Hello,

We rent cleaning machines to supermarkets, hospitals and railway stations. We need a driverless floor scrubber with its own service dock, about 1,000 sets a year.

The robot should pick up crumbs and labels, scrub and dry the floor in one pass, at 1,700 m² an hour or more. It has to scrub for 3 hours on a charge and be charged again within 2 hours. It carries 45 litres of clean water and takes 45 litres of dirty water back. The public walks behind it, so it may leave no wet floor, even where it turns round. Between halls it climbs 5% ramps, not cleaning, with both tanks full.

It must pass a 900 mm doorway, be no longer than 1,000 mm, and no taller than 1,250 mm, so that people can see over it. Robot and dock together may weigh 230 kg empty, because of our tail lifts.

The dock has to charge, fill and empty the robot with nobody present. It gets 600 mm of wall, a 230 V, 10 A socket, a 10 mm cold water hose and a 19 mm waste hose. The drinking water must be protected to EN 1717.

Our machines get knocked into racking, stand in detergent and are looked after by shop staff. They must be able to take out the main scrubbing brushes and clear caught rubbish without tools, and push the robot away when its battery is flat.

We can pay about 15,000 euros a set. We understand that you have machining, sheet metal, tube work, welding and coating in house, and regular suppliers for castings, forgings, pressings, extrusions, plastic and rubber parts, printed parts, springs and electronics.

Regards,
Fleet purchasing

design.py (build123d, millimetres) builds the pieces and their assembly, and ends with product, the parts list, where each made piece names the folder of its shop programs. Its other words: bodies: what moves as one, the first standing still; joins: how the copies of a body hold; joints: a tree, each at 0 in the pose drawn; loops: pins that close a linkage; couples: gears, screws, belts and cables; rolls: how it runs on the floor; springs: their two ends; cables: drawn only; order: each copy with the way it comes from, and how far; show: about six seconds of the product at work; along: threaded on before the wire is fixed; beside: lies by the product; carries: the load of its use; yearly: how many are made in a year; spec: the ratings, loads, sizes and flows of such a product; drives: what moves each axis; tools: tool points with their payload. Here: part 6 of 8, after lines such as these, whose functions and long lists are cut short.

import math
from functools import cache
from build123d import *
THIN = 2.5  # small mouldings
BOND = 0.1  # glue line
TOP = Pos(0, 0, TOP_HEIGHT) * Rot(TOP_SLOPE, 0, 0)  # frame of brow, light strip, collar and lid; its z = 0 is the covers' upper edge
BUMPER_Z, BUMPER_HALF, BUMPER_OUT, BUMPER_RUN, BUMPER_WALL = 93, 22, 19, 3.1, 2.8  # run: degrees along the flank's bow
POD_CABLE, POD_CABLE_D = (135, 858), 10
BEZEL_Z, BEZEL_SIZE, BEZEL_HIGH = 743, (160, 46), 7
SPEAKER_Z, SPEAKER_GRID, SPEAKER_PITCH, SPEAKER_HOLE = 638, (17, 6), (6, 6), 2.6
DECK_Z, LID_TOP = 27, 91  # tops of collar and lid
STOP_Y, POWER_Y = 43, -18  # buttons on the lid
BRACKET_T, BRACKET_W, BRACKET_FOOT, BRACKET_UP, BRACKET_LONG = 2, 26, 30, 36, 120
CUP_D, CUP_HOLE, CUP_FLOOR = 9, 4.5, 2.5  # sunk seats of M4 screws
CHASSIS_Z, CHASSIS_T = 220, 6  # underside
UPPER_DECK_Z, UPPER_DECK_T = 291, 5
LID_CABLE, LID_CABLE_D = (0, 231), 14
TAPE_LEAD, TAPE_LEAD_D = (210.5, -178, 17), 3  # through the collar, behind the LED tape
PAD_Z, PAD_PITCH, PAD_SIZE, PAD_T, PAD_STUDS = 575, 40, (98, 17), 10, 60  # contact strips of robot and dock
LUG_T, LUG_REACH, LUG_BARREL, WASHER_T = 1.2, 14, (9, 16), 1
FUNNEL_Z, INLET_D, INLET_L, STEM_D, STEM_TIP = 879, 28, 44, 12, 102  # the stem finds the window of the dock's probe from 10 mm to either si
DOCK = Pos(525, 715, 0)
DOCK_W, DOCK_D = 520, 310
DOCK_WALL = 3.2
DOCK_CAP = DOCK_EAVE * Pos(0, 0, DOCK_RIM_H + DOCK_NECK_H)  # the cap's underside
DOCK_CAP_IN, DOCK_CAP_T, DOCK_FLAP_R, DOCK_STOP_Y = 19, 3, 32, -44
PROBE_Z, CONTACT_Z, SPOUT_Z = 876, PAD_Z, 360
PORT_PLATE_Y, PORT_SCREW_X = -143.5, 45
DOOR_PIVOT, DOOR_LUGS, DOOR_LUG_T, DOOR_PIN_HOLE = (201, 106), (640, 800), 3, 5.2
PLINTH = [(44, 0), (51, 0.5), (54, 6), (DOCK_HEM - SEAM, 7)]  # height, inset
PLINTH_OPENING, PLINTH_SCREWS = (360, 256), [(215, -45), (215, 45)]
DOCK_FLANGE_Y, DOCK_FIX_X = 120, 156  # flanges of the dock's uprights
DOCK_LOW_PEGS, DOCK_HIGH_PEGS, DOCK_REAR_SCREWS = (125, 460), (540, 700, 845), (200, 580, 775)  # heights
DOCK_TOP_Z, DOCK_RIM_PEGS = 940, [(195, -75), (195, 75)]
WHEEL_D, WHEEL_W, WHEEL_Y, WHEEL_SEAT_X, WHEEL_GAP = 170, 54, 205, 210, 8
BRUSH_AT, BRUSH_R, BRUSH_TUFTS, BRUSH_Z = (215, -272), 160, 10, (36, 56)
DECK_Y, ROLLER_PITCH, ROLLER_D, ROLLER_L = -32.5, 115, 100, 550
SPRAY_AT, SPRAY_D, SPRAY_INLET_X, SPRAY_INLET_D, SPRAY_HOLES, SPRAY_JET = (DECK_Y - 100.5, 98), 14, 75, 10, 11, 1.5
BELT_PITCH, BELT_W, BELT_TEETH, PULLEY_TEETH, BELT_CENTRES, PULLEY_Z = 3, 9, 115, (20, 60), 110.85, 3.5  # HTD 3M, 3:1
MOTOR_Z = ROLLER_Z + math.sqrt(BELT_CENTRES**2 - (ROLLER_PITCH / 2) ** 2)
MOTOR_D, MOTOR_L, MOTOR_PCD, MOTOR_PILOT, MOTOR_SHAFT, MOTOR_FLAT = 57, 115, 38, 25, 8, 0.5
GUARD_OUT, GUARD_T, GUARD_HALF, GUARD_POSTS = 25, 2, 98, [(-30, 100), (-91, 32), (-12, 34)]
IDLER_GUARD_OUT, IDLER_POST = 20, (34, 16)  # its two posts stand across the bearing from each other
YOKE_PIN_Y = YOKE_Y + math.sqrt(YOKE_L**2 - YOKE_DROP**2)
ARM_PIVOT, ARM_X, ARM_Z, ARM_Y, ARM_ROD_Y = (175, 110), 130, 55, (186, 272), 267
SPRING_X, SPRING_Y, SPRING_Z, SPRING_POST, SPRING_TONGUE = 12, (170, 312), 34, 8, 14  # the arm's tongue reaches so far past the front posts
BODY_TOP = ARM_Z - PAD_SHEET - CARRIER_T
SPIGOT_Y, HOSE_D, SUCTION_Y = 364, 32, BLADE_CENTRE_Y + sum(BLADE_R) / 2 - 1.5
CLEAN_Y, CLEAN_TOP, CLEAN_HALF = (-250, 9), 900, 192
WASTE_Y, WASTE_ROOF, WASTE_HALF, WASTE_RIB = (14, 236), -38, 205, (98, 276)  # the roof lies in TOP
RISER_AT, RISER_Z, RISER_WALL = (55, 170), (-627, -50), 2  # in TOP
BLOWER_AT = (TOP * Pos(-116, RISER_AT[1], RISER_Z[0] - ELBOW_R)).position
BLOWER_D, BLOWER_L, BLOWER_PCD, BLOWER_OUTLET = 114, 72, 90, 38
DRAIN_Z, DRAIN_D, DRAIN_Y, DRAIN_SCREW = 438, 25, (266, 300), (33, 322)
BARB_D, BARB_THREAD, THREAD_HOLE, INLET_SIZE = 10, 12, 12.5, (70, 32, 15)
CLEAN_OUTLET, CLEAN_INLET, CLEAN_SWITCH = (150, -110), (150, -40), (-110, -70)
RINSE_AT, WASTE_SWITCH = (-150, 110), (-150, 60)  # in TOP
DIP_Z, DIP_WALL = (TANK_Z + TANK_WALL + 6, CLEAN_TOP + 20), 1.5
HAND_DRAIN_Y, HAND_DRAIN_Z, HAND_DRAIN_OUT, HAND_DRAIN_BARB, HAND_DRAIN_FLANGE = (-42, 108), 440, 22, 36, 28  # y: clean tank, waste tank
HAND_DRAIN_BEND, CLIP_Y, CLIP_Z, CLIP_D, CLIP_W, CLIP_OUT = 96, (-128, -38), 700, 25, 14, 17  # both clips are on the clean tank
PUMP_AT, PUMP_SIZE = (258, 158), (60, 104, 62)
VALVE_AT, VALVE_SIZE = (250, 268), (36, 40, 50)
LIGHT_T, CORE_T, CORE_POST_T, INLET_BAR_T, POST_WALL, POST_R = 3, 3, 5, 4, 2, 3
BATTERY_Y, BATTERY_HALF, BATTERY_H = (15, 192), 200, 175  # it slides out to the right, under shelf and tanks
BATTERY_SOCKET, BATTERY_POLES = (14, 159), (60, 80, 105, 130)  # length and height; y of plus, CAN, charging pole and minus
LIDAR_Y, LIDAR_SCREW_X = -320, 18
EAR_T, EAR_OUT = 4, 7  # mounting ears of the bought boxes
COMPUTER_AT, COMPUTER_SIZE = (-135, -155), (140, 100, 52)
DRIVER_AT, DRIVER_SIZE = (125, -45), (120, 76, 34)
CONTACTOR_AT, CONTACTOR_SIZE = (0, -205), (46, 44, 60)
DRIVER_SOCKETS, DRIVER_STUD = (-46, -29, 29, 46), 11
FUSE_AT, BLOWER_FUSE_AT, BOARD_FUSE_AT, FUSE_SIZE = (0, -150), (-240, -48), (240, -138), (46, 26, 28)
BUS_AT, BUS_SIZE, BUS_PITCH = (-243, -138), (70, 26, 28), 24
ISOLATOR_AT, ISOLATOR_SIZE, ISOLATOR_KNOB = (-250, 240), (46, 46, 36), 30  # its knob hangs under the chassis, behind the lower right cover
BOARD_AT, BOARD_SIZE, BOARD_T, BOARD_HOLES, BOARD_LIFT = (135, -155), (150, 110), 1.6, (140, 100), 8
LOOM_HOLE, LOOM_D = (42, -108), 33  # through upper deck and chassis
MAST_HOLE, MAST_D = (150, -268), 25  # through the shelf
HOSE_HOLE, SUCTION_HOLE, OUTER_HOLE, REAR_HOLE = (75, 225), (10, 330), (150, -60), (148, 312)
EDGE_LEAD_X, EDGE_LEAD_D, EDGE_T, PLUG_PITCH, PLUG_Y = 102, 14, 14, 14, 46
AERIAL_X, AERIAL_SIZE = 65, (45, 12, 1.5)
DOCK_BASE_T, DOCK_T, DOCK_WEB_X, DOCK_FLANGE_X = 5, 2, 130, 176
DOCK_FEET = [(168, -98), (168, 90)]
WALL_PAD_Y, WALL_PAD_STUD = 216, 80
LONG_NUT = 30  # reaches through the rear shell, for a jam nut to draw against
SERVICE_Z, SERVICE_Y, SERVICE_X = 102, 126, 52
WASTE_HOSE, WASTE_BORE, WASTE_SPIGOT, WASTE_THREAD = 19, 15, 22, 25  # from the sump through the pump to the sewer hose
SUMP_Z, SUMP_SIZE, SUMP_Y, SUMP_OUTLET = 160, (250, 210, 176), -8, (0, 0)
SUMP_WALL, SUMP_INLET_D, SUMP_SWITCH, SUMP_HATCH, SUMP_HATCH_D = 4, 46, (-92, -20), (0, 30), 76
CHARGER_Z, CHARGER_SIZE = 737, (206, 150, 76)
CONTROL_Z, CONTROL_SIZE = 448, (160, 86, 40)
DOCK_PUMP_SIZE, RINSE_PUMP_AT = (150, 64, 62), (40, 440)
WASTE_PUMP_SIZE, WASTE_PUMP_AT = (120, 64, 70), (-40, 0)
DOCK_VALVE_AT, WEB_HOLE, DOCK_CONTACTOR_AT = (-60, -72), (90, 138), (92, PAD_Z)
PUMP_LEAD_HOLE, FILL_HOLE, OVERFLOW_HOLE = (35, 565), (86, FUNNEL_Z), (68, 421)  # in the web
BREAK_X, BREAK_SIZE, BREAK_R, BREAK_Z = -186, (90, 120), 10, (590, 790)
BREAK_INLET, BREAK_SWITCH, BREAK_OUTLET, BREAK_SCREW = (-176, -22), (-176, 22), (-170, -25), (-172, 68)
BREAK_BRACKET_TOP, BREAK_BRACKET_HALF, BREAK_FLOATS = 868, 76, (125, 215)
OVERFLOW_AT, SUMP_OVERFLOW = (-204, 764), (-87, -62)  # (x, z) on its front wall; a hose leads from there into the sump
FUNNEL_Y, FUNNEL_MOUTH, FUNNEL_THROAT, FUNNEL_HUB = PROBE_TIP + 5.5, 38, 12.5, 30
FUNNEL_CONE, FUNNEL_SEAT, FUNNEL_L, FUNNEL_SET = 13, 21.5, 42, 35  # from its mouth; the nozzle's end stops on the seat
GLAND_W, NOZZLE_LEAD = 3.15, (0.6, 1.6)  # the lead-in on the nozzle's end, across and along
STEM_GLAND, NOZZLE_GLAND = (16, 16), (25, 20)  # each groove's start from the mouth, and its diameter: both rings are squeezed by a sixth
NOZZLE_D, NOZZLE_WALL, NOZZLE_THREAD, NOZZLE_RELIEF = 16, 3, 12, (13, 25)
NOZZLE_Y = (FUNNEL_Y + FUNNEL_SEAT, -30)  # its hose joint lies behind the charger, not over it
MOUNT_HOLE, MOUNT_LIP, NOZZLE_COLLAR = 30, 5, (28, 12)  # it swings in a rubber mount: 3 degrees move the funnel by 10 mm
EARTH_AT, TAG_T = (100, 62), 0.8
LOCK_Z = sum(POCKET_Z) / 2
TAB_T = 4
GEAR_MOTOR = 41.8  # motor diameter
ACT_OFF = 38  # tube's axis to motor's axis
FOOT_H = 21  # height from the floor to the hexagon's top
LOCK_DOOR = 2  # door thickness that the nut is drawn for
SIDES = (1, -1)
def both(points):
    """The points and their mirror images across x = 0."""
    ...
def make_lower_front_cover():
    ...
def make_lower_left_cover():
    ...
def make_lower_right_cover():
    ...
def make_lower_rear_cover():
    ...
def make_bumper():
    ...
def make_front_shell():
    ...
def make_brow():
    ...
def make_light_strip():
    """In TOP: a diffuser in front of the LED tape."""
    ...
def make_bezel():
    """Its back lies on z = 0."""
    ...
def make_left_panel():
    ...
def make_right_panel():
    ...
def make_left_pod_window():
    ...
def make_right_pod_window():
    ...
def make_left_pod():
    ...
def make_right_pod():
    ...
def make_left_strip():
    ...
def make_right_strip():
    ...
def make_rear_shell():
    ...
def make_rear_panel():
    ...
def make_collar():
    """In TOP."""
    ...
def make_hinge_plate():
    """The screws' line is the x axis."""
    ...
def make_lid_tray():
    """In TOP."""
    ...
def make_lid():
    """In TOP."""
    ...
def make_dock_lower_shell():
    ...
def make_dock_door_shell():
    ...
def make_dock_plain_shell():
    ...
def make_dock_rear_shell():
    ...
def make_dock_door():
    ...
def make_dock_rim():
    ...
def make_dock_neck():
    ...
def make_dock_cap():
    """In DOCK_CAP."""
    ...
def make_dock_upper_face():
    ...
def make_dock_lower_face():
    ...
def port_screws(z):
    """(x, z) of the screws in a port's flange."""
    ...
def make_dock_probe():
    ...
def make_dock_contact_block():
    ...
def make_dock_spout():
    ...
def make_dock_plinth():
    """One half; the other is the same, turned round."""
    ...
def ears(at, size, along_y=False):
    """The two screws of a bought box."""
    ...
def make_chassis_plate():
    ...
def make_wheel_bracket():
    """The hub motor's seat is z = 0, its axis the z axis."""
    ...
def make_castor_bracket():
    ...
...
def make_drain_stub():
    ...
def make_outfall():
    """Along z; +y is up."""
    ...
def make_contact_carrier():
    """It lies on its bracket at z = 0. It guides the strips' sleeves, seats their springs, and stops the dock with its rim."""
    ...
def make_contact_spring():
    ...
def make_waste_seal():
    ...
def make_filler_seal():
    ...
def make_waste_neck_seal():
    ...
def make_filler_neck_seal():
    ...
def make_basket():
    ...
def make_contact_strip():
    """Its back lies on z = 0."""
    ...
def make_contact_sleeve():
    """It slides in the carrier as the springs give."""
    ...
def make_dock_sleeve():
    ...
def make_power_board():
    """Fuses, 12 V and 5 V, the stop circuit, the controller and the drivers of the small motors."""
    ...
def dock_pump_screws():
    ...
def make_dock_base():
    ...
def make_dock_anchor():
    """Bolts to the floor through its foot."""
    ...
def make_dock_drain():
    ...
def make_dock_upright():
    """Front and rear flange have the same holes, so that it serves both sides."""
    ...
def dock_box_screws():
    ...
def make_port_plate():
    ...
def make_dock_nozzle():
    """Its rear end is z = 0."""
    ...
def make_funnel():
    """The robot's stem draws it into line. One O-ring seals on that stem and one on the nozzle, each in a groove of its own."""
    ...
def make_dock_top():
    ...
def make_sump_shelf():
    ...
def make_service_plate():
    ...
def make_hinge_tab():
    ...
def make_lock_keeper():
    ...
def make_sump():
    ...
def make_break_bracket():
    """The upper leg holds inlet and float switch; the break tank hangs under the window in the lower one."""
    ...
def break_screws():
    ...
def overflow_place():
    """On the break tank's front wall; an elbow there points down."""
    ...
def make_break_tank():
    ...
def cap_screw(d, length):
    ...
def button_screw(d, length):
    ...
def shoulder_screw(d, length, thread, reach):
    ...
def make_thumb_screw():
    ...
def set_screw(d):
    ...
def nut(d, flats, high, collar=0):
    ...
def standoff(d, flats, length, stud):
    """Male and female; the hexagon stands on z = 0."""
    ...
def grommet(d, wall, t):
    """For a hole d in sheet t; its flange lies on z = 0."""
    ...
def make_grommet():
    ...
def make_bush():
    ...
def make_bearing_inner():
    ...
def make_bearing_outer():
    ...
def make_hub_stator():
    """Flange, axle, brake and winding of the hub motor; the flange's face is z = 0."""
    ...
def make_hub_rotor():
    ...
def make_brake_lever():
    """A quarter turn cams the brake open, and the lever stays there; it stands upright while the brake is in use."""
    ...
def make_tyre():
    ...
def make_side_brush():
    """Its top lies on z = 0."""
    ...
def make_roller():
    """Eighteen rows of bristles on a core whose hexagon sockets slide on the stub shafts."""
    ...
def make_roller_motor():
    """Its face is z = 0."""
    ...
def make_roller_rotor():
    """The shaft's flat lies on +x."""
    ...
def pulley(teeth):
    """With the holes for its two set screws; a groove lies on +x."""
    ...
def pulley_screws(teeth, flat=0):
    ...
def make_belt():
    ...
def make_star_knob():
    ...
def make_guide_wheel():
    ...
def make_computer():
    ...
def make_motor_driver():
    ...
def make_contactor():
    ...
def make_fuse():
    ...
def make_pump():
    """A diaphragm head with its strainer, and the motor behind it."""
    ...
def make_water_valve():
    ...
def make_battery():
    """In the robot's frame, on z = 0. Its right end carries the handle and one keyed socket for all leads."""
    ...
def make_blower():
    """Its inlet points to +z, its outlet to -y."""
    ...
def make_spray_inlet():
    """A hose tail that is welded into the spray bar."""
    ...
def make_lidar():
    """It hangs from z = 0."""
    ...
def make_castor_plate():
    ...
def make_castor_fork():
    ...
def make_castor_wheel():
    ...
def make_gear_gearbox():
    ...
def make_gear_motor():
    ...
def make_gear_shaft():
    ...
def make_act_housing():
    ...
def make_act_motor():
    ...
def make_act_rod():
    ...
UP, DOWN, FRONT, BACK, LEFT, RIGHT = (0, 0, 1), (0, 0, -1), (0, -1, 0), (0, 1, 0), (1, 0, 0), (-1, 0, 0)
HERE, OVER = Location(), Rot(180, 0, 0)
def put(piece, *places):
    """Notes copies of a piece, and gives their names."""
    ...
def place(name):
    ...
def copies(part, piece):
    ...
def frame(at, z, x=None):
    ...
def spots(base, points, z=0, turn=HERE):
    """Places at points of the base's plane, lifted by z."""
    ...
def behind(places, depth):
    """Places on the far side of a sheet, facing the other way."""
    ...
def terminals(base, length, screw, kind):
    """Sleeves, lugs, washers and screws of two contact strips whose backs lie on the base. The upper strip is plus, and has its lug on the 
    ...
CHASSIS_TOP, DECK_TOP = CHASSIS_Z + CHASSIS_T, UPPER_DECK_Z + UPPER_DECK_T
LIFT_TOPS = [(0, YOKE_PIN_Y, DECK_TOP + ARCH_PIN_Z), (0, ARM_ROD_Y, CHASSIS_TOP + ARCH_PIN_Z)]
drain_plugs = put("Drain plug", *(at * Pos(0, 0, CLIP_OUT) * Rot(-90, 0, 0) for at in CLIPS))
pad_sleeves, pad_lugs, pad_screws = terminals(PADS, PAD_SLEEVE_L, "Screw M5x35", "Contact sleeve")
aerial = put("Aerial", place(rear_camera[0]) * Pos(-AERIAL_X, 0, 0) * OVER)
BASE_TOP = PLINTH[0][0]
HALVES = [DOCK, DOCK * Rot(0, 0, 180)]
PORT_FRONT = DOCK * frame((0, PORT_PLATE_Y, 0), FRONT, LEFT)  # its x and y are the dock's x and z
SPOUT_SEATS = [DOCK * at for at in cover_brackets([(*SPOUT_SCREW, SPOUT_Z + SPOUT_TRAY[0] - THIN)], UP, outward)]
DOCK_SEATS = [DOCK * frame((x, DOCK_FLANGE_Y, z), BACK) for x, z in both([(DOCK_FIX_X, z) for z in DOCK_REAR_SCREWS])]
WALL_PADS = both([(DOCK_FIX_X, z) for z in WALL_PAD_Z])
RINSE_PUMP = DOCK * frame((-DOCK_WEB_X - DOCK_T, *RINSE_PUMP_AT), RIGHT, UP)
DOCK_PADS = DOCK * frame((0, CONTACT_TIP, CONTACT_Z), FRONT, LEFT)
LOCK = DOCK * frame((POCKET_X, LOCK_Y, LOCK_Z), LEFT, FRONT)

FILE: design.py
FUNNEL, MOUNT = DOCK * frame((0, FUNNEL_Y, FUNNEL_Z), BACK, LEFT), PORT_FRONT * Pos(0, FUNNEL_Z, 0)
funnel = put("Funnel", FUNNEL)
o_rings = [put(piece, FUNNEL * Pos(0, 0, z + GLAND_W / 2))[0] for piece, (z, _) in (("O-ring", STEM_GLAND), ("Nozzle O-ring", NOZZLE_GLAND))]
funnel_screw = put("Set screw M4x8", FUNNEL * frame((NOZZLE_D / 2 + 8, 0, FUNNEL_SET), LEFT))
nozzle_mount = put("Nozzle mount", MOUNT)
nozzle_collars = put("Nozzle collar", MOUNT * Pos(0, 0, MOUNT_LIP), *behind([MOUNT], DOCK_T + MOUNT_LIP))
collar_sets = put("Nozzle collar screw", *(place(name) * frame((NOZZLE_D / 2 + 8, 0, NOZZLE_COLLAR[1] / 2), LEFT) for name in nozzle_collars))
spout_brackets = put("Screw bracket", *SPOUT_SEATS)
tabs = put("Hinge tab", *(DOCK * Pos(0, 0, z - TAB_T) for z in DOOR_LUGS))
keeper = put("Lock keeper", DOCK * Pos(0, 0, LOCK_Z - TAB_T / 2))
pad_nuts = put("Long nut M8", *(DOCK * frame((x, DOCK_FLANGE_Y, z), BACK) for x, z in WALL_PADS))
dock_nuts, spout_nuts = put("Clinch nut M4", *behind(DOCK_SEATS, DOCK_T)), put("Clinch nut M4", *behind(SPOUT_SEATS, BRACKET_T))
low_grommets, high_grommets = (
    put("Grommet", *(DOCK * frame((x, -DOCK_FLANGE_Y, z), FRONT) for x, z in both([(DOCK_FIX_X, z) for z in heights])))
    for heights in (DOCK_LOW_PEGS, DOCK_HIGH_PEGS)
)
rim_grommets = put("Grommet", *spots(DOCK, both(DOCK_RIM_PEGS), DOCK_TOP_Z))
WEB_FACE = DOCK * frame((-DOCK_WEB_X - DOCK_T, 0, 0), RIGHT, FRONT)  # its x points forward, its y up

web_grommets = put("Cable grommet 25x2", *spots(WEB_FACE, [WEB_HOLE, *((-y, z) for y, z in (PUMP_LEAD_HOLE, FILL_HOLE))]))
web_grommets += put("Cable grommet 33x2", WEB_FACE * Pos(*OVERFLOW_HOLE))
break_bracket, break_tank = put("Break tank bracket", DOCK), put("Break tank", DOCK)
break_tail, overflow = put("Tank tail", DOCK * Pos(*BREAK_OUTLET, BREAK_Z[0]) * OVER), put("Drain elbow", DOCK * overflow_place())
break_bolts = put("Screw M4x8", *spots(DOCK, break_screws(), BREAK_Z[1] - THIN, OVER))
break_inlet = put("Bulkhead barb", DOCK * Pos(*BREAK_INLET, BREAK_BRACKET_TOP))
break_switch = put("Break tank switch", DOCK * Pos(*BREAK_SWITCH, BREAK_BRACKET_TOP - LIGHT_T))
break_nuts = put("Back nut M12", *behind([place(break_inlet[0])], LIGHT_T), DOCK * Pos(*BREAK_SWITCH, BREAK_BRACKET_TOP))
FEET = spots(DOCK, both(DOCK_FEET), FOOT_H) + [DOCK * frame((x, WALL_PAD_Y - FOOT_H, z), FRONT) for x, z in WALL_PADS]
foot_studs, foot_bases = (put(f"Foot {piece}", *FEET[:4]) + put(f"Wall pad {piece}", *FEET[4:]) for piece in ("stud", "base"))
foot_jams = put("Jam nut M8", *spots(DOCK, both(DOCK_FEET), BASE_TOP))
pad_jams = put("Jam nut M8", *(place(name) * Pos(0, 0, LONG_NUT) for name in pad_nuts))
waste_pump, rinse_pump = put("Waste pump", DOCK * Pos(*WASTE_PUMP_AT, BASE_TOP)), put("Dock pump", RINSE_PUMP)
dock_valve = put("Water valve", DOCK * Pos(*DOCK_VALVE_AT, BASE_TOP))
base_screws = put("Screw M4x8", *spots(DOCK, dock_pump_screws(), BASE_TOP + EAR_T))
rinse_screws = put("Tapping screw 4.2x9.5", *spots(RINSE_PUMP, ears((0, 0), DOCK_PUMP_SIZE), EAR_T))
SERVICES = [DOCK * frame((x, SERVICE_Y, SERVICE_Z), BACK, LEFT) for x in (SERVICE_X, -SERVICE_X, 0)]
service_fittings = [put(piece, at)[0] for piece, at in zip(("Gland M16", "Bulkhead barb", "Sewer barb"), SERVICES)]
service_nuts = [put(f"Back nut M{d}", at)[0] for d, at in zip((16, BARB_THREAD, WASTE_THREAD), behind(SERVICES, LIGHT_T))]
earth_tag, earth_screw = (put(piece, DOCK * Pos(*EARTH_AT, BASE_TOP + z)) for piece, z in (("Earth tag", 0), ("Screw M4x8", TAG_T)))  # on a masked spot
sump = put("Sump", DOCK)
sump_tails = put("Sump tail", DOCK * Pos(*SUMP_OUTLET, SUMP_Z) * OVER, DOCK * Pos(*SUMP_OVERFLOW, SUMP_Z + SUMP_SIZE[2]))
sump_plug = put("Sump plug", DOCK * Pos(*SUMP_HATCH, SUMP_Z + SUMP_SIZE[2]))
sump_switch, sump_nut = (  # the nut takes up the wall's scatter
    put(piece, DOCK * Pos(*SUMP_SWITCH, SUMP_Z + SUMP_SIZE[2] - z)) for piece, z in (("Sump switch", SUMP_WALL + 0.3), ("Back nut M12", 0))
)
spout = put("Dock spout", DOCK)
spout_screws = put("Screw M4x8", *(at * Pos(0, 0, THIN) for at in SPOUT_SEATS))
dock_boxes = put("Charger", *behind([PORT_FRONT * Pos(0, CHARGER_Z, 0)], DOCK_T)) + put(
    "Dock controller", *behind([PORT_FRONT * Pos(0, CONTROL_Z, 0)], DOCK_T)
) + put("Contactor", *behind([PORT_FRONT * Pos(*DOCK_CONTACTOR_AT, 0) * Rot(0, 0, 90)], DOCK_T))
dock_box_bolts = put("Tapping screw 4.2x9.5", *behind(spots(PORT_FRONT, dock_box_screws()), DOCK_T + EAR_T))
probe, contact_block = put("Dock probe", DOCK), put("Dock contact block", DOCK)
dock_pads = put("Contact strip", *spots(DOCK_PADS, [(0, v * PAD_PITCH / 2) for v in SIDES]))
dock_sleeves, dock_lugs, dock_pad_screws = terminals(DOCK_PADS, THIN, "Screw M5x12", "Dock sleeve")
port_bolts = put("Tapping screw 4.2x9.5", *spots(PORT_FRONT, port_screws(PROBE_Z) + port_screws(CONTACT_Z), THIN))
plinths = put("Dock plinth", *HALVES)
PLINTH_FOOT, PLINTH_HEAD = (Vector(0, inset - DOCK_D / 2, z) for z, inset in PLINTH[-2:])
plinth_buffer = put("Plinth buffer", DOCK * frame((PLINTH_FOOT + PLINTH_HEAD) / 2, (PLINTH_HEAD - PLINTH_FOOT).cross(Vector(LEFT))))
plinth_screws = put("Tapping screw 4.2x13", *spots(DOCK, both(PLINTH_SCREWS), BASE_TOP - DOCK_BASE_T, OVER))
door = put("Dock door", DOCK)
door_pins = put("Shoulder screw 5x6", *(DOCK * Pos(*DOOR_PIVOT, z) for z in DOOR_LUGS))
lock = put("Lock barrel", LOCK) + put("Lock plug", LOCK) + put("Lock nut", LOCK * Pos(0, 0, LOCK_DOOR - DOCK_WALL))
lower_shell, door_shell, plain_shell, dock_rear, lower_face, upper_face, rim, neck = (
    put(f"Dock {piece}", DOCK) for piece in ("lower shell", "door shell", "plain shell", "rear shell", "lower face", "upper face", "rim", "neck")
)
dock_rear_screws = put("Button screw M4x8", *(at * Pos(0, 0, CUP_FLOOR) for at in DOCK_SEATS))
cap = put("Dock cap", DOCK * DOCK_CAP)
dock_aerial = put("Aerial", DOCK * DOCK_CAP * Pos(AERIAL_X, 0, -BOND) * OVER)


# ================================================================ cables and hoses
# Rails
#   24 V, 80 A: battery, main fuse. The return runs from the bus bar through the isolator to the battery. All that only the main fuse protects
#     is 16 mm2 cable (8 mm) on studs, in both poles.
#   Charging, 55 A: from the lugs of the rear contact strips to the battery's charging pole, which its protection board keeps dead until the
#     robot is docked.
#   24 V, 70 A, switched: from the contactor to both motor drivers (30 A peak a channel) and, through a fuse of 20 A, the blower (15 A).
#     The stop button opens the contactor's coil on both sides; the drives lose their supply and the wheels' spring brakes close.
#     To push the robot without power, each brake is opened by its hand lever; a switch in it keeps the driver off until it is turned back.
#   24 V, 10 A: through the board fuse to the power board, for its bridges (side brushes 2.1 A, actuators 2.9 A) and switches (pump, valves).
#     The computer has a converter of its own and takes 24 V through a 3 A fuse on that board: 25 W, and 15 W for all that it feeds by USB, 1.7 A.
#   12 V, 3 A, from the power board: lidar, LED tape and the 5 V regulator, 0.8 A in all.   5 V, 1 A, from the power board: its controller.
#   USB 5 V, 3 A, from the computer: five cameras, display and speaker.
#   Dock: 230 V, 8 A to the charger, and earth to a screw of its own in the welded frame; 29 V, 55 A through the dock's contactor to its
#     strips, once the robot has reported in; 24 V, 8 A to its controller, which reads the float switches and feeds contactor, pumps and valve.
#     One contact of the dock's stop button lies in the contactor's coil lead, the other in that of the relay that feeds pumps and valve.
# Motors and sensors
#   Left driver: left hub motor (phases, encoder, brake, release switch) and front roller motor (phases, Hall sensors); right driver: the right
#     hub motor and the rear roller motor. CAN runs from the battery through both drivers to the computer, with a branch to the blower.
#   Power board, rear row of plugs: supply, the two actuators, the two side brushes, pump, water valve, drain valve, fill valve.
#   Power board, front row: contactor coil, computer, lidar, lid (stop and power button), LED tape, contact edge.
#   Each kind of lead has a plug of its own there: supply VH 3, bridges VH 2, pump and valves XH 2, lidar XH 3, computer XH 4, LED tape XH 5,
#     lid XH 6, contactor PH 2, contact edge PH 3.
#   Computer: lidar (Ethernet), depth and floor camera, speaker, the two side cameras, display with rear camera, aerial, and the level switches
#     (clean tank full and empty, waste tank full); empty or full, it stops pump and blower and drives to the dock.
# Robot and dock talk by Wi-Fi, through aerials behind the rear panel and under the dock's cap. The robot shuts its drain valve at the sump's
#   switch, with 3.4 L (10 s) to spare, and the dock stops its pump when the clean tank is full; both stop if the link is lost. The dock's
#   water valve keeps the break tank up to its upper float, and the pump waits below the lower one.
# The squeegee covers the rollers' track down to a turning radius of 0.6 m; ahead of a tighter turn the robot shuts its water valve.
HOSE = "#9fb4c4 plastic"


def cable(d, *corners, finish="black rubber", on="chassis"):
    """Straight runs between corners (x, y, z) or (x, y, z, body), with round bends."""
    points, bodies = [Vector(*tuple(c)[:3]) for c in corners], [(*c, on)[3] for c in corners]
    ways = [(b - a).normalized() for a, b in zip(points, points[1:])]
    marks = [(bodies[0], points[0], ways[0])]
    for body, corner, before, after in zip(bodies[1:], points[1:], ways, ways[1:]):
        reach = 3.15 * d * math.tan(math.radians(before.get_angle(after)) / 2)
        marks += [(body, corner - before * reach, before), (body, corner + after * reach, after)]
    marks.append((bodies[-1], points[-1], ways[-1]))
    return {"d": d, "finish": finish, "through": [[body, [round(v, 1) for v in at], [round(v, 3) for v in way]] for body, at, way in marks]}


def rise(at, z):
    """Straight up or down from a terminal."""
    return at, (at[0], at[1], z)


def drop(at, z):
    return rise(at, z)[::-1]


def in_frame(base, *corners):
    return [(*(base * Pos(*c[:3])).position, *c[3:]) for c in corners]


def plug(k, row):
    return BOARD_AT[0] + (k - 4) * PLUG_PITCH, BOARD_AT[1] + row * PLUG_Y, DECK_TOP + BOARD_LIFT + BOARD_T


def port(k):
    return COMPUTER_AT[0] + 18 * (k - 3), COMPUTER_AT[1] + 9 - COMPUTER_SIZE[1] / 2, DECK_TOP + COMPUTER_SIZE[2]


def socket(s, k):
    return s * (DRIVER_AT[0] + DRIVER_SOCKETS[k]), DRIVER_AT[1] + 9 - DRIVER_SIZE[1] / 2, DECK_TOP + DRIVER_SIZE[2]


def supply(s, pole):
    """A driver's stud: 1 is plus, -1 minus."""
    _, y, z = socket(s, 0)
    return s * (DRIVER_AT[0] - pole * DRIVER_STUD), y, z + 10


def barrel(lug):
    return tuple((place(lug) * Pos(LUG_REACH, 0, LUG_T + LUG_BARREL[1])).position)


def stud(at, size, s):
    return at[0] + 13 * s, at[1], DECK_TOP + size[2] + 10


FUSE_IN, FUSE_OUT, CONTACTOR_OUT, CONTACTOR_IN = (
    stud(at, size, s) for at, size in ((FUSE_AT, FUSE_SIZE), (CONTACTOR_AT, CONTACTOR_SIZE)) for s in SIDES
)
BLOWER_FUSE, BOARD_FUSE = ([(x, y + 13 * s, FUSE_IN[2]) for s in SIDES] for x, y in (BLOWER_FUSE_AT, BOARD_FUSE_AT))
BUS = [(BUS_AT[0], BUS_AT[1] + k * BUS_PITCH, DECK_TOP + BUS_SIZE[2] + 10) for k in (-1, 0, 1)]
ISOLATOR_IN, ISOLATOR_OUT = ((ISOLATOR_AT[0], ISOLATOR_AT[1] + 13 * s, CHASSIS_TOP + ISOLATOR_SIZE[2] + 10) for s in SIDES)
DOCK_STUDS = [(DOCK_CONTACTOR_AT[0], PORT_PLATE_Y + DOCK_T + CONTACTOR_SIZE[2] + 10, DOCK_CONTACTOR_AT[1] + 13 * s) for s in SIDES]
DOCK_LUGS = [tuple(Vector(barrel(name)) - DOCK.position) for name in dock_lugs[:2]]
PLUS, CAN_POLE, CHARGE_POLE, MINUS = ((-BATTERY_HALF - BATTERY_SOCKET[0], y, CHASSIS_TOP + BATTERY_SOCKET[1]) for y in BATTERY_POLES)
AISLE = BATTERY_HALF + 7.5  # cables to the rear run along the battery's left flank,
BRIDGE_Z = CHASSIS_TOP + BATTERY_H + 8  # or on the right, over its way out
RED = "#b02020 rubber"


def into(pole, x):
    """The last bend before the battery's plug."""
    return (x, *pole[1:]), pole


def bridge(x):
    return (x, -25, BRIDGE_Z), (x, 215, BRIDGE_Z)


def charging_run(s):
    """From a contact strip's lug, inside the contact bracket, down through the shelf."""
    x, y, z = barrel(pad_lugs[s < 0])
    strip = f"{'upper' if z > PAD_Z else 'lower'} contact"
    return (x, y, z, strip), (x, 292, z, strip), (s * 70, 292, 500), (s * 150, 316, 480), (s * 150, 316, 388)


def blower_run(x, z):
    """Over the battery's way out to the blower's driver."""
    return *bridge(x), (-235, BLOWER_AT.Y, z + 25), (-235, BLOWER_AT.Y, z), (BLOWER_AT.X - BLOWER_L, BLOWER_AT.Y, z)


def each_side(s):
    return [
        cable(
            8, *rise(socket(s, 0), 360), (s * 36, -102, 360), (s * 36, -102, 190), (s * 36, 112, 190), (s * 153, 112, 190), (s * 153, WHEEL_Y, 190),
            (s * 153, WHEEL_Y, WHEEL_D / 2), (s * (WHEEL_SEAT_X - 14), WHEEL_Y, WHEEL_D / 2),
        ),
        cable(
            7, *rise(socket(s, 1), 374), (s * 49, -103, 374), (s * 49, -103, 258), (s * 148, -54, 258), (s * 148, -54, 192),
            (s * 146, 57, 170, "deck"), (s * 205, 57, MOTOR_Z, "deck"), (s * 205, DECK_Y + MOTOR_D / 2, MOTOR_Z, "deck"),
        ),
        cable(
            4, *rise(plug(3 + (s < 0), 1), 345), (s * 45, -116, 345), (s * 45, -116, 245), (s * 147, -66, 245), (s * 147, -66, 203),
            (s * 150, -200, 203), (s * BRUSH_AT[0], -225, 203), (s * BRUSH_AT[0], BRUSH_AT[1] + GEAR_MOTOR / 2, 203),
        ),
        cable(
            3.5, *rise(port(3 + 2 * s), 392), (s * 150, -263, 392), (s * 150, -263, 800), (s * 200, -250, 830), (s * 210, -180, 858),
            (s * 214, 100, 858), (s * 214, POD_CABLE[0], POD_CABLE[1]), (s * 250, *POD_CABLE), (s * 253, 113, 861),
        ),
    ]


CABLES = [
    cable(8, *into(PLUS, -242)[::-1], (-242, -30, PLUS[2]), (-60, -30, PLUS[2]), *drop(FUSE_IN, PLUS[2]), finish=RED),
    cable(8, *rise(FUSE_OUT, 396), *drop(CONTACTOR_IN, 396), finish=RED),
    *(cable(8, *rise(CONTACTOR_OUT, z), *drop(supply(s, 1), z), finish=RED) for s, z in zip(SIDES, (392, 401))),
    *(cable(8, *rise(supply(s, -1), z), *drop(BUS[1], z)) for s, z in zip(SIDES, (383, 367))),
    cable(8, *rise(BUS[0], 372), (-266, -100, 380), bridge(-268)[0], (-268, 195, BRIDGE_Z), *drop(ISOLATOR_IN, 370)),
    cable(8, *rise(ISOLATOR_OUT, MINUS[2]), *into(MINUS, ISOLATOR_AT[0])),
    cable(8, *rise(FUSE_OUT, 372), *drop(BOARD_FUSE[1], 372), finish=RED),
    cable(4, *rise(BOARD_FUSE[0], 352), *drop(plug(0, 1), 352), finish=RED),
    cable(4, *rise(plug(0, 1), 392), *drop(BUS[2], 392)),
    cable(8, *rise(supply(-1, 1), 376), *drop(BLOWER_FUSE[1], 376), finish=RED),
    cable(4, *rise(BLOWER_FUSE[0], 356), *blower_run(-259, 339), finish=RED),
    cable(4, *rise(BUS[2], 352), *blower_run(-254, 334)),
    cable(3, *rise(socket(-1, 3), 361), (-250, -60, 395), *blower_run(-250, 344)),
    cable(4, *into(CAN_POLE, -250)[::-1], (-250, -22, 393), (120, -22, 393), *drop(socket(1, 3), 365)),
    cable(4, *rise(socket(1, 2), 380), (0, -45, 380), *drop(socket(-1, 2), 380)),
    cable(4, *rise(socket(-1, 3), 375), *drop(port(0), 375)),
    cable(8, *charging_run(1), (150, 203, 394), (-259, 203, 394), *into(CHARGE_POLE, -259), finish=RED),
    cable(8, *charging_run(-1), (-228, 300, 385), (-241, 230, 385), *into(MINUS, -241)),
    *each_side(1),
    *each_side(-1),
    cable(5, *rise(plug(1, 1), 358), (0, YOKE_PIN_Y - 0.9 * ACT_OFF, 358), (0, YOKE_PIN_Y - 0.9 * ACT_OFF, LIFT_TOPS[0][2] + 6, "deck actuator")),
    cable(
        5, *rise(plug(2, 1), 350), (AISLE, -30, 350), (AISLE, 210, 350), (0, 210, 350), (0, ARM_ROD_Y - 0.9 * ACT_OFF, 310),
        (0, ARM_ROD_Y - 0.9 * ACT_OFF, LIFT_TOPS[1][2] + 6, "squeegee actuator"),
    ),
    cable(
        4, *rise(plug(5, 1), 342), (AISLE, -60, 342), (AISLE, 60, 312), (AISLE, 135, 312),
        *drop((PUMP_AT[0], 135, CHASSIS_TOP + PUMP_SIZE[2] - 6), 312),
    ),
    cable(
        3, *rise(plug(6, 1), 336), (AISLE, -90, 336), (AISLE, 60, 304), (AISLE, 215, 304), (220, 240, 260), (220, VALVE_AT[1], 260),
        (VALVE_AT[0] - VALVE_SIZE[0] / 2, VALVE_AT[1], 260),
    ),
    cable(
        3, *rise(plug(7, 1), 360), (AISLE, -30, 360), (AISLE, 205, 360), (222, 280, 360), (152, 307, 360), (152, 307, 490), (24, DRAIN_SCREW[1], 490)
    ),
    cable(
        3, *rise(plug(8, 1), 368), (AISLE, -30, 368), (AISLE, 205, 368), (220, 275, 368), (146, 306, 368), (146, 306, 640), (60, 290, 700),
        (0, 274, 760), (0, 274, FUNNEL_Z - INLET_SIZE[1] / 2),
    ),
    cable(3, *rise(plug(0, -1), 340), (CONTACTOR_SIZE[0] / 2, CONTACTOR_AT[1], 340)),
    cable(5, *rise(plug(2, -1), 378), (0, -238, 378), *drop(port(6), 378)),
    cable(3, *rise(plug(3, -1), 325), *drop((2, LIDAR_Y + 10, UPPER_DECK_Z), 325)),
    cable(4, *rise(port(4), 368), (-60, -290, 340), *drop((-2, LIDAR_Y + 10, UPPER_DECK_Z), 320)),
    cable(
        6, *rise(plug(5, -1), 360), (154, -272, 360), (150, -260, 880), (140, -235, 935),
        *in_frame(TOP, (135, -190, -5), (135, 224, -5), (*LID_CABLE, -5), (*LID_CABLE, 54, "lid"), (0, STOP_Y + 6, 56, "lid")),
    ),
    cable(3, *in_frame(TOP, (0, STOP_Y - 6, 56), (0, 15, 48), (0, POWER_Y, 48), (0, POWER_Y, LID_TOP - 28)), on="lid"),
    cable(
        2, *rise(plug(7, -1), 350), (145, -273, 350), (160, -262, 880), (185, -215, 920),
        *in_frame(TOP, (188, -185, -25), (188, *TAPE_LEAD[1:]), (TAPE_LEAD[0] + 0.5, *TAPE_LEAD[1:])),
    ),
    cable(
        3, *rise(plug(8, -1), 330), (38, -160, 330), (38, -117, 315), (38, -117, 236), (155, -63, 236), (155, -63, 196), (155, -280, 196),
        (EDGE_LEAD_X, -325, BUMPER_Z), (EDGE_LEAD_X, -370, BUMPER_Z),
    ),
    cable(
        4, *rise(port(2), 384), (-154, -271, 384), (-154, -271, 650), (-115, -287, 715), (-70, -280, BEZEL_Z), (-50, -278, BEZEL_Z),
        (-50, -297, BEZEL_Z),
    ),
    cable(4, *rise(port(3), 376), (-146, -272, 376), (-146, -272, 600), (-115, -287, 640), (-60, -285, 670), (-20, -275, 708), (-20, -293, 704)),
    cable(2.5, *rise(port(3), 398), (-150, -276, 398), (-150, -276, 590), (-60, -290, SPEAKER_Z), (0, -290, SPEAKER_Z - 5), (0, -308, SPEAKER_Z - 4)),
    cable(
        5, *rise(port(0), 370), (-245, -80, 385), *bridge(-245), (-228, 305, 370), (-143, 328, 372), (-143, 309, 398), (-143, 309, 640),
        (-60, 290, 700), (-45, 250, 800), (-45, 250, 960), (0, 270, 987), (0, 313, 987),
    ),
    cable(3, (0, 313, 987), (0, 275, 980), (0, 275, 938), (0, 299, 932)),
    cable(
        3, *rise(port(1), 380), (-146, -263, 380), (-146, -263, 700), (-170, -262, 860), (-170, -245, 925), *drop((*CLEAN_SWITCH, CLEAN_TOP + 8), 925)
    ),
    cable(
        3, *rise(port(1), 386), (-150, -263, 386), (-150, -263, 700), (-174, -262, 860), (-174, -245, 930),
        *in_frame(TOP, (-160, -60, -14), *drop((*WASTE_SWITCH, WASTE_ROOF + 8), -14)),
    ),
    cable(
        2.5, *rise(port(0), 378), (-240, -80, 390), *bridge(-240), (-230, 310, 378), (-149, 333, 378), (-149, 315, 398), (-149, 315, 640),
        (-66, 290, 700), (-AERIAL_X, 250, 800), (-AERIAL_X, 250, 920), *in_frame(place(aerial[0]), (0, 0, 25), (0, 0, AERIAL_SIZE[2])),
    ),
    # hoses; the suction hose is a stretch hose
    cable(
        HOSE_D, *in_frame(TOP, (*RISER_AT, RISER_Z[0]), (*RISER_AT, RISER_Z[0] - 30)), (20, 328, 235), (0, SPIGOT_Y, 135, "squeegee"),
        (0, SPIGOT_Y, BODY_TOP + 45, "squeegee"), finish="dark grey plastic",
    ),
    cable(
        10, *rise((*CLEAN_OUTLET, DIP_Z[1]), 952), (219, -75, 952), (223, -75, 800), (266, -70, 470), (266, -70, 366), (246, 100, 340),
        *drop((PUMP_AT[0] - 16, PUMP_AT[1] + 36, 300), 340), finish=HOSE,
    ),
    cable(10, *rise((PUMP_AT[0] + 16, PUMP_AT[1] + 36, 300), 334), *drop((VALVE_AT[0], VALVE_AT[1] - 11, 288), 334), finish=HOSE),
    cable(
        10, *rise((VALVE_AT[0], VALVE_AT[1] + 11, 288), 322), (170, 290, 322), (*HOSE_HOLE, 322), (*HOSE_HOLE, 172),
        (SPRAY_INLET_X, SPRAY_AT[0], 166, "deck"), (SPRAY_INLET_X, SPRAY_AT[0], 134, "deck"), finish=HOSE,
    ),
    cable(
        10, *rise((24, 274, 851), 810), (92, 250, 810), (92, 250, 950), *in_frame(TOP, (92, 236, -12), (160, 215, -16), (160, 40, -22)),
        *drop((*CLEAN_INLET, CLEAN_TOP + 16), 955), finish=HOSE,
    ),
    cable(
        10, *rise((-24, 274, 851), 810), (-92, 250, 810), (-92, 250, 950),
        *in_frame(TOP, (-92, 232, -12), (RINSE_AT[0] - 8, 214, -20), (RINSE_AT[0], RINSE_AT[1] + 20, WASTE_ROOF + 14)), finish=HOSE,
    ),
    *(
        cable(
            WASTE_HOSE, *in_frame(at, (6 - HAND_DRAIN_BARB, 0, HAND_DRAIN_OUT), (-HAND_DRAIN_BEND, 0, HAND_DRAIN_OUT)),
            *in_frame(place(end), (0, 0, -120), (0, 0, -CLIP_W / 2 - 18)), finish=HOSE,
        )
        for at, end in zip(hand_drains(), drain_plugs)
    ),
    # dock
    *(cable(d, *in_frame(DOCK, *corners), finish=finish) for d, finish, corners in [
        (
            8, "black rubber",
            [
                (SERVICE_X, 165, SERVICE_Z), (SERVICE_X, 70, SERVICE_Z), (108, 70, SERVICE_Z), (108, 125, SERVICE_Z), (108, 125, 803), (80, -10, 803),
                (80, -65, 803),
            ],
        ),
        (8, RED, [(40, -65, 803), (40, -25, 803), (DOCK_STUDS[0][0], -25, DOCK_STUDS[0][2]), DOCK_STUDS[0]]),
        (8, RED, [DOCK_STUDS[1], (DOCK_STUDS[1][0], -42, DOCK_STUDS[1][2]), (DOCK_LUGS[0][0], -42, DOCK_LUGS[0][2]), DOCK_LUGS[0]]),
        (8, "black rubber", [(-40, -65, 803), (-40, -25, 803), (DOCK_LUGS[1][0], -25, DOCK_LUGS[1][2]), DOCK_LUGS[1]]),
        (
            3, "black rubber",
            [
                *in_frame(DOCK_CAP, (4, DOCK_STOP_Y, DOCK_CAP_T - 42), (4, DOCK_STOP_Y, -80)), (66, -50, 880), (66, -50, 640), (52, -110, 630),
                (52, -110, PAD_Z), (DOCK_CONTACTOR_AT[0] - CONTACTOR_SIZE[1] / 2, -110, PAD_Z),
            ],
        ),
        (2.5, "black rubber", [(36, -101, 482), (36, -10, 482), (AERIAL_X, 0, 900), *in_frame(DOCK_CAP, *drop((AERIAL_X, 0, -AERIAL_SIZE[2]), -40))]),
        (5, "black rubber", [(-80, -65, 803), (-80, -35, 803), (-60, -35, 482), (-60, -101, 482)]),
        (
            4, "black rubber",
            [(60, -101, 482), (60, -45, 482), (60, -45, 880), *in_frame(DOCK_CAP, (0, DOCK_STOP_Y, -85), (0, DOCK_STOP_Y, DOCK_CAP_T - 42))],
        ),
        (4, "black rubber", [(-36, -101, 482), (-36, 0, 482), (-90, *PUMP_LEAD_HOLE), (-163, *PUMP_LEAD_HOLE), (-163, 35, 515)]),
        (
            3, "black rubber",
            [(-36, -101, 470), (-36, 20, 470), (-95, 80, 800), (-95, 80, 885), (-165, 80, 885), (-172, 50, 905), *drop((*BREAK_SWITCH, BREAK_BRACKET_TOP + 11), 905)],
        ),
        (
            4, "black rubber",
            [(12, -101, 482), (12, 112, 482), (12, 112, 140), (-35, 50, 130), *drop((-35, WASTE_PUMP_AT[1], 108), 130)],
        ),
        (3, "black rubber", [(-12, -101, 482), (-12, 112, 482), (-12, 112, 146), (-20, -72, 130), (-20, -72, 75), (-42, -72, 75)]),
        (
            3, "#9ab81f rubber",
            [
                (SERVICE_X, SERVICE_Y - LIGHT_T, SERVICE_Z), (SERVICE_X, 45, SERVICE_Z), (70, 25, 70), (EARTH_AT[0], 25, BASE_TOP + 2.2),
                (EARTH_AT[0], EARTH_AT[1] - 16, BASE_TOP + 2.2),
            ],
        ),
        (3, "black rubber", [(-60, -101, 470), (-60, -70, 470), (*SUMP_SWITCH, 470), (*SUMP_SWITCH, SUMP_Z + SUMP_SIZE[2] + 10)]),
        (10, HOSE, [(-SERVICE_X, SERVICE_Y - 22, SERVICE_Z), (-SERVICE_X, 75, SERVICE_Z), (-55, 0, 140), *drop((-60, -61, 106), 140)]),
        (
            10, HOSE,
            [*rise((-60, -83, 106), WEB_HOLE[1]), (-168, -92, WEB_HOLE[1]), (-168, -92, 925), *drop((*BREAK_INLET, BREAK_BRACKET_TOP + 16), 925)],
        ),
        (10, HOSE, [*rise((*BREAK_OUTLET, BREAK_Z[0] - 16), 340), (-238, 22, 340), (-238, 22, 495), (-205, 22, 495)]),
        (
            10, HOSE,
            [
                (-205, 58, 495), (-238, 58, 495), (-238, 58, 545), (-166, FILL_HOLE[0], 600), (-166, *FILL_HOLE), (0, *FILL_HOLE),
                (0, NOZZLE_Y[1] + 16, FUNNEL_Z),
            ],
        ),
        (
            WASTE_HOSE, HOSE,
            [
                *in_frame(overflow_place(), (6 - HAND_DRAIN_BARB, 0, HAND_DRAIN_OUT), (-100, 0, HAND_DRAIN_OUT)), (-208, -76, OVERFLOW_HOLE[1] + 2),
                *drop((*SUMP_OVERFLOW, SUMP_Z + SUMP_SIZE[2] + 21), OVERFLOW_HOLE[1] + 2),
            ],
        ),
        (WASTE_HOSE, HOSE, [(*SUMP_OUTLET, SUMP_Z - 22), (*SUMP_OUTLET, SUMP_Z - 32)]),
        (WASTE_HOSE, HOSE, [(0, 50, SERVICE_Z), (0, SERVICE_Y - 27, SERVICE_Z)]),
    ]),
]


if __name__ == "__main__":
    assembly = Compound(children=[
        *copies(make_chassis_plate(), "Chassis plate"),  # Chassis plate
        *copies(make_wheel_bracket(), "Wheel bracket"),  # Wheel bracket
        *copies(make_castor_bracket(), "Castor bracket"),  # Castor bracket
        *copies(make_brush_bracket(), "Brush bracket"),  # Brush bracket
        *copies(make_lift_hanger(), "Lift hanger"),  # Lift hanger
        *copies(make_arm_hanger(), "Arm hanger"),  # Arm hanger
        *copies(make_long_bracket(), "Long bracket"),  # Long bracket
        *copies(make_peg_bracket(), "Peg bracket"),  # Peg bracket
        *copies(make_spring_seat(), "Spring seat"),  # Spring seat
        *copies(make_core_post(), "Core post"),  # Core post
        *copies(make_core_wall(), "Core wall"),  # Core wall
        *copies(make_short_core_wall(), "Short core wall"),  # Short core wall
        *copies(make_battery_gate(), "Battery gate"),  # Battery gate
        *copies(make_battery_keeper(), "Battery keeper"),  # Battery keeper
        *copies(make_long_pillar(), "Long pillar"),  # Long pillar
        *copies(make_actuator_arch(), "Actuator arch"),  # Actuator arch
        *copies(make_blower_bracket(), "Blower bracket"),  # Blower bracket
        *copies(make_upper_deck(), "Upper deck"),  # Upper deck
        *copies(make_short_pillar(), "Short pillar"),  # Short pillar
        *copies(make_brush_hub(), "Brush hub"),  # Brush hub
        *copies(make_hood(), "Hood"),  # Hood
        *copies(make_left_end_plate(), "Left end plate"),  # Left end plate
        *copies(make_right_end_plate(), "Right end plate"),  # Right end plate
        *copies(make_idler_plate(), "Idler plate"),  # Idler plate
        *copies(make_spray_bar(), "Spray bar"),  # Spray bar
        *copies(make_spray_inlet(), "Spray inlet"),  # Spray inlet
        *copies(make_deck_lug(), "Deck lug"),  # Deck lug
        *copies(make_rod_fork(), "Rod fork"),  # Rod fork
        *copies(make_deck_seat(), "Deck seat"),  # Deck seat
        *copies(make_deck_spring(), "Deck spring"),  # Deck spring
        *copies(make_debris_tray(), "Debris tray"),  # Debris tray
        *copies(make_bearing_housing(), "Bearing housing"),  # Bearing housing
        *copies(make_stub_shaft(), "Stub shaft"),  # Stub shaft
        *copies(make_idler_shaft(), "Idler shaft"),  # Idler shaft
        *copies(make_side_guard(), "Side guard"),  # Side guard

        *copies(make_idler_guard(), "Idler guard"),  # Idler guard
        *copies(make_skirt(), "Skirt"),  # Skirt
        *copies(make_yoke(), "Yoke"),  # Yoke
        *copies(make_squeegee_arm(), "Squeegee arm"),  # Squeegee arm
        *copies(make_carrier(), "Carrier"),  # Carrier
        *copies(make_slide_pad(), "Slide pad"),  # Slide pad
        *copies(make_centring_spring(), "Centring spring"),  # Centring spring
        *copies(make_squeegee_top(), "Squeegee top"),  # Squeegee top
        *copies(make_front_wall(), "Front wall"),  # Front wall
        *copies(make_rear_wall(), "Rear wall"),  # Rear wall
        *copies(make_front_blade(), "Front blade"),  # Front blade
        *copies(make_rear_blade(), "Rear blade"),  # Rear blade
        *copies(make_front_band(), "Front band"),  # Front band
        *copies(make_rear_band(), "Rear band"),  # Rear band
        *copies(make_suction_hood(), "Suction hood"),  # Suction hood
        *copies(make_power_board(), "Power board"),  # Power board
        *copies(make_shelf(), "Shelf"),  # Shelf
        *copies(make_left_rail(), "Left rail"),  # Left rail
        *copies(make_right_rail(), "Right rail"),  # Right rail
        *copies(make_screw_bracket(), "Screw bracket"),  # Screw bracket
        *copies(make_waste_tank(), "Waste tank"),  # Waste tank
        *copies(make_clean_tank(), "Clean tank"),  # Clean tank
        *copies(make_riser(), "Riser"),  # Riser
        *copies(make_lower_tie(), "Lower tie"),  # Lower tie
        *copies(make_upper_tie(), "Upper tie"),  # Upper tie
        *copies(make_drain_stub(), "Drain stub"),  # Drain stub
        *copies(make_basket(), "Basket"),  # Basket
        *copies(make_outfall(), "Outfall"),  # Outfall
        *copies(make_waste_seal(), "Waste seal"),  # Waste seal
        *copies(make_filler_seal(), "Filler seal"),  # Filler seal
        *copies(make_top_plate(), "Top plate"),  # Top plate
        *copies(make_front_post(), "Front post"),  # Front post
        *copies(make_rear_post(), "Rear post"),  # Rear post
        *copies(make_post_foot(), "Post foot"),  # Post foot
        *copies(make_inlet_bar(), "Inlet bar"),  # Inlet bar
        *copies(make_bumper_beam(), "Bumper beam"),  # Bumper beam
        *copies(make_beam_post(), "Beam post"),  # Beam post
        *copies(make_magnet_plate(), "Magnet plate"),  # Magnet plate
        *copies(make_support_arm(), "Support arm"),  # Support arm
        *copies(make_dip_tube(), "Dip tube"),  # Dip tube
        *copies(make_waste_neck_seal(), "Waste neck seal"),  # Waste neck seal
        *copies(make_filler_neck_seal(), "Filler neck seal"),  # Filler neck seal
        *copies(make_contact_sleeve(), "Contact sleeve"),  # Contact sleeve
        *copies(make_dock_sleeve(), "Dock sleeve"),  # Dock sleeve
        *copies(make_funnel(), "Funnel"),  # Funnel
        *copies(make_front_shell(), "Front shell"),  # Front shell
        *copies(make_bezel(), "Bezel"),  # Bezel
        *copies(make_left_panel(), "Left panel"),  # Left panel
        *copies(make_right_panel(), "Right panel"),  # Right panel
        *copies(make_left_pod(), "Left pod"),  # Left pod
        *copies(make_right_pod(), "Right pod"),  # Right pod
        *copies(make_left_pod_window(), "Left pod window"),  # Left pod window
        *copies(make_right_pod_window(), "Right pod window"),  # Right pod window
        *copies(make_left_strip(), "Left strip"),  # Left strip
        *copies(make_right_strip(), "Right strip"),  # Right strip
        *copies(make_lower_left_cover(), "Lower left cover"),  # Lower left cover
        *copies(make_lower_right_cover(), "Lower right cover"),  # Lower right cover
        *copies(make_rear_shell(), "Rear shell"),  # Rear shell
        *copies(make_rear_panel(), "Rear panel"),  # Rear panel
        *copies(make_contact_bracket(), "Contact bracket"),  # Contact bracket
        *copies(make_contact_carrier(), "Contact carrier"),  # Contact carrier
        *copies(make_contact_spring(), "Contact spring"),  # Contact spring
        *copies(make_contact_strip(), "Contact strip"),  # Contact strip
        *copies(make_lower_front_cover(), "Lower front cover"),  # Lower front cover
        *copies(make_bumper(), "Bumper"),  # Bumper
        *copies(make_lower_rear_cover(), "Lower rear cover"),  # Lower rear cover
        *copies(make_brow(), "Brow"),  # Brow
        *copies(make_light_strip(), "Light strip"),  # Light strip
        *copies(make_collar(), "Collar"),  # Collar
        *copies(make_lid_tray(), "Lid tray"),  # Lid tray
        *copies(make_hinge_plate(), "Hinge plate"),  # Hinge plate
        *copies(make_lid(), "Lid"),  # Lid
        *copies(make_dock_base(), "Dock base"),  # Dock base
        *copies(make_dock_upright(), "Dock upright"),  # Dock upright
        *copies(make_dock_anchor(), "Dock anchor"),  # Dock anchor
        *copies(make_dock_drain(), "Dock drain"),  # Dock drain
        *copies(make_service_plate(), "Service plate"),  # Service plate
        *copies(make_sump_shelf(), "Sump shelf"),  # Sump shelf
        *copies(make_port_plate(), "Port plate"),  # Port plate
        *copies(make_dock_top(), "Dock top"),  # Dock top
        *copies(make_dock_nozzle(), "Dock nozzle"),  # Dock nozzle
        *copies(make_hinge_tab(), "Hinge tab"),  # Hinge tab
        *copies(make_lock_keeper(), "Lock keeper"),  # Lock keeper
        *copies(make_sump(), "Sump"),  # Sump
        *copies(make_break_tank(), "Break tank"),  # Break tank
        *copies(make_break_bracket(), "Break tank bracket"),  # Break tank bracket
        *copies(make_dock_spout(), "Dock spout"),  # Dock spout
        *copies(make_dock_probe(), "Dock probe"),  # Dock probe
        *copies(make_dock_contact_block(), "Dock contact block"),  # Dock contact block
        *copies(make_dock_plinth(), "Dock plinth"),  # Dock plinth
        *copies(make_dock_door(), "Dock door"),  # Dock door
        *copies(make_dock_lower_shell(), "Dock lower shell"),  # Dock lower shell
        *copies(make_dock_door_shell(), "Dock door shell"),  # Dock door shell
        *copies(make_dock_plain_shell(), "Dock plain shell"),  # Dock plain shell
        *copies(make_dock_rear_shell(), "Dock rear shell"),  # Dock rear shell
        *copies(make_dock_lower_face(), "Dock lower face"),  # Dock lower face
        *copies(make_dock_upper_face(), "Dock upper face"),  # Dock upper face
        *copies(make_dock_rim(), "Dock rim"),  # Dock rim
        *copies(make_dock_neck(), "Dock neck"),  # Dock neck
        *copies(make_dock_cap(), "Dock cap"),  # Dock cap
        *copies(make_grommet(), "Grommet"),  # Grommet
        *copies(grommet(LOOM_D, 1.5, CHASSIS_T), "Cable grommet 33x6"),  # Cable grommet 33x6
        *copies(grommet(MAST_D, 1.5, CHASSIS_T), "Cable grommet 25x6"),  # Cable grommet 25x6
        *copies(grommet(LOOM_D, 1.5, UPPER_DECK_T), "Cable grommet 33x5"),  # Cable grommet 33x5
        *copies(make_hub_stator(), "Hub stator"),  # Hub stator
        *copies(make_hub_rotor(), "Hub rotor"),  # Hub rotor
        *copies(make_brake_lever(), "Brake lever"),  # Brake lever
        *copies(make_tyre(), "Tyre"),  # Tyre
        *copies(cap_screw(8, 16), "Screw M8x16"),  # Screw M8x16
        *copies(make_castor_plate(), "Castor plate"),  # Castor plate
        *copies(make_castor_fork(), "Castor fork"),  # Castor fork
        *copies(make_castor_wheel(), "Castor wheel"),  # Castor wheel
        *copies(make_gear_gearbox(), "Brush gearbox"),  # Brush gearbox
        *copies(make_gear_motor(), "Brush motor"),  # Brush motor
        *copies(make_gear_shaft(), "Brush shaft"),  # Brush shaft
        *copies(cap_screw(4, 10), "Screw M4x10"),  # Screw M4x10
        *copies(make_side_brush(), "Side brush"),  # Side brush
        *copies(set_screw(4), "Set screw M4x8"),  # Set screw M4x8
        *copies(cap_screw(5, 16), "Screw M5x16"),  # Screw M5x16
        *copies(make_thumb_screw(), "Thumb screw M4x8"),  # Thumb screw M4x8
        *copies(make_roller(), "Roller"),  # Roller
        *copies(make_bearing_inner(), "Bearing inner ring"),  # Bearing inner ring
        *copies(make_bearing_outer(), "Bearing outer ring"),  # Bearing outer ring
        *copies(cap_screw(4, 8), "Screw M4x8"),  # Screw M4x8
        *copies(make_roller_motor(), "Roller motor"),  # Roller motor
        *copies(make_roller_rotor(), "Roller rotor"),  # Roller rotor
        *copies(pulley(PULLEY_TEETH[0]), "Motor pulley"),  # Motor pulley
        *copies(pulley_screws(PULLEY_TEETH[0], MOTOR_FLAT), "Motor pulley screws"),  # Motor pulley screws
        *copies(pulley(PULLEY_TEETH[1]), "Roller pulley"),  # Roller pulley
        *copies(pulley_screws(PULLEY_TEETH[1]), "Roller pulley screws"),  # Roller pulley screws
        *copies(make_belt(), "Belt"),  # Belt
        *copies(standoff(4, 7, GUARD_OUT, 6), "Standoff M4x25"),  # Standoff M4x25
        *copies(standoff(4, 7, IDLER_GUARD_OUT, 6), "Standoff M4x20"),  # Standoff M4x20
        *copies(button_screw(4, 8), "Button screw M4x8"),  # Button screw M4x8
        *copies(make_bush(), "Bush"),  # Bush
        *copies(make_act_housing(), "Actuator housing"),  # Actuator housing
        *copies(make_act_motor(), "Actuator motor"),  # Actuator motor
        *copies(make_act_rod(), "Actuator rod"),  # Actuator rod
        *copies(shoulder_screw(6, 30, 5, 9.5), "Shoulder screw 6x30"),  # Shoulder screw 6x30
        *copies(nut(5, 8, 4.7, 1.5), "Lock nut M5"),  # Lock nut M5
        *copies(shoulder_screw(8, 10, 6, 9), "Shoulder screw 8x10"),  # Shoulder screw 8x10
        *copies(shoulder_screw(SPRING_POST, 20, 6, 9), "Shoulder screw 8x20"),  # Shoulder screw 8x20
        *copies(shoulder_screw(SPRING_POST, 30, 6, 9), "Shoulder screw 8x30"),  # Shoulder screw 8x30
        *copies(nut(8, 14, 6.5), "Stainless weld nut M8"),  # Stainless weld nut M8
        *copies(button_screw(4, 10), "Button screw M4x10"),  # Button screw M4x10
        *copies(make_guide_wheel(), "Guide wheel"),  # Guide wheel
        *copies(make_star_knob(), "Star knob"),  # Star knob
        *copies(make_battery(), "Battery"),  # Battery
        *copies(cap_screw(6, 12), "Screw M6x12"),  # Screw M6x12
        *copies(make_pump(), "Solution pump"),  # Solution pump
        *copies(make_water_valve(), "Water valve"),  # Water valve
        *copies(make_computer(), "Computer"),  # Computer
        *copies(make_motor_driver(), "Motor driver"),  # Motor driver
        *copies(make_contactor(), "Contactor"),  # Contactor
        *copies(make_fuse(), "Main fuse"),  # Main fuse
        *copies(make_fuse(), "Blower fuse"),  # Blower fuse
        *copies(standoff(3, 5.5, BOARD_LIFT, 6), "Standoff M3x8"),  # Standoff M3x8
        *copies(cap_screw(3, 6), "Screw M3x6"),  # Screw M3x6
        *copies(make_lidar(), "Lidar"),  # Lidar
        *copies(make_blower(), "Blower"),  # Blower
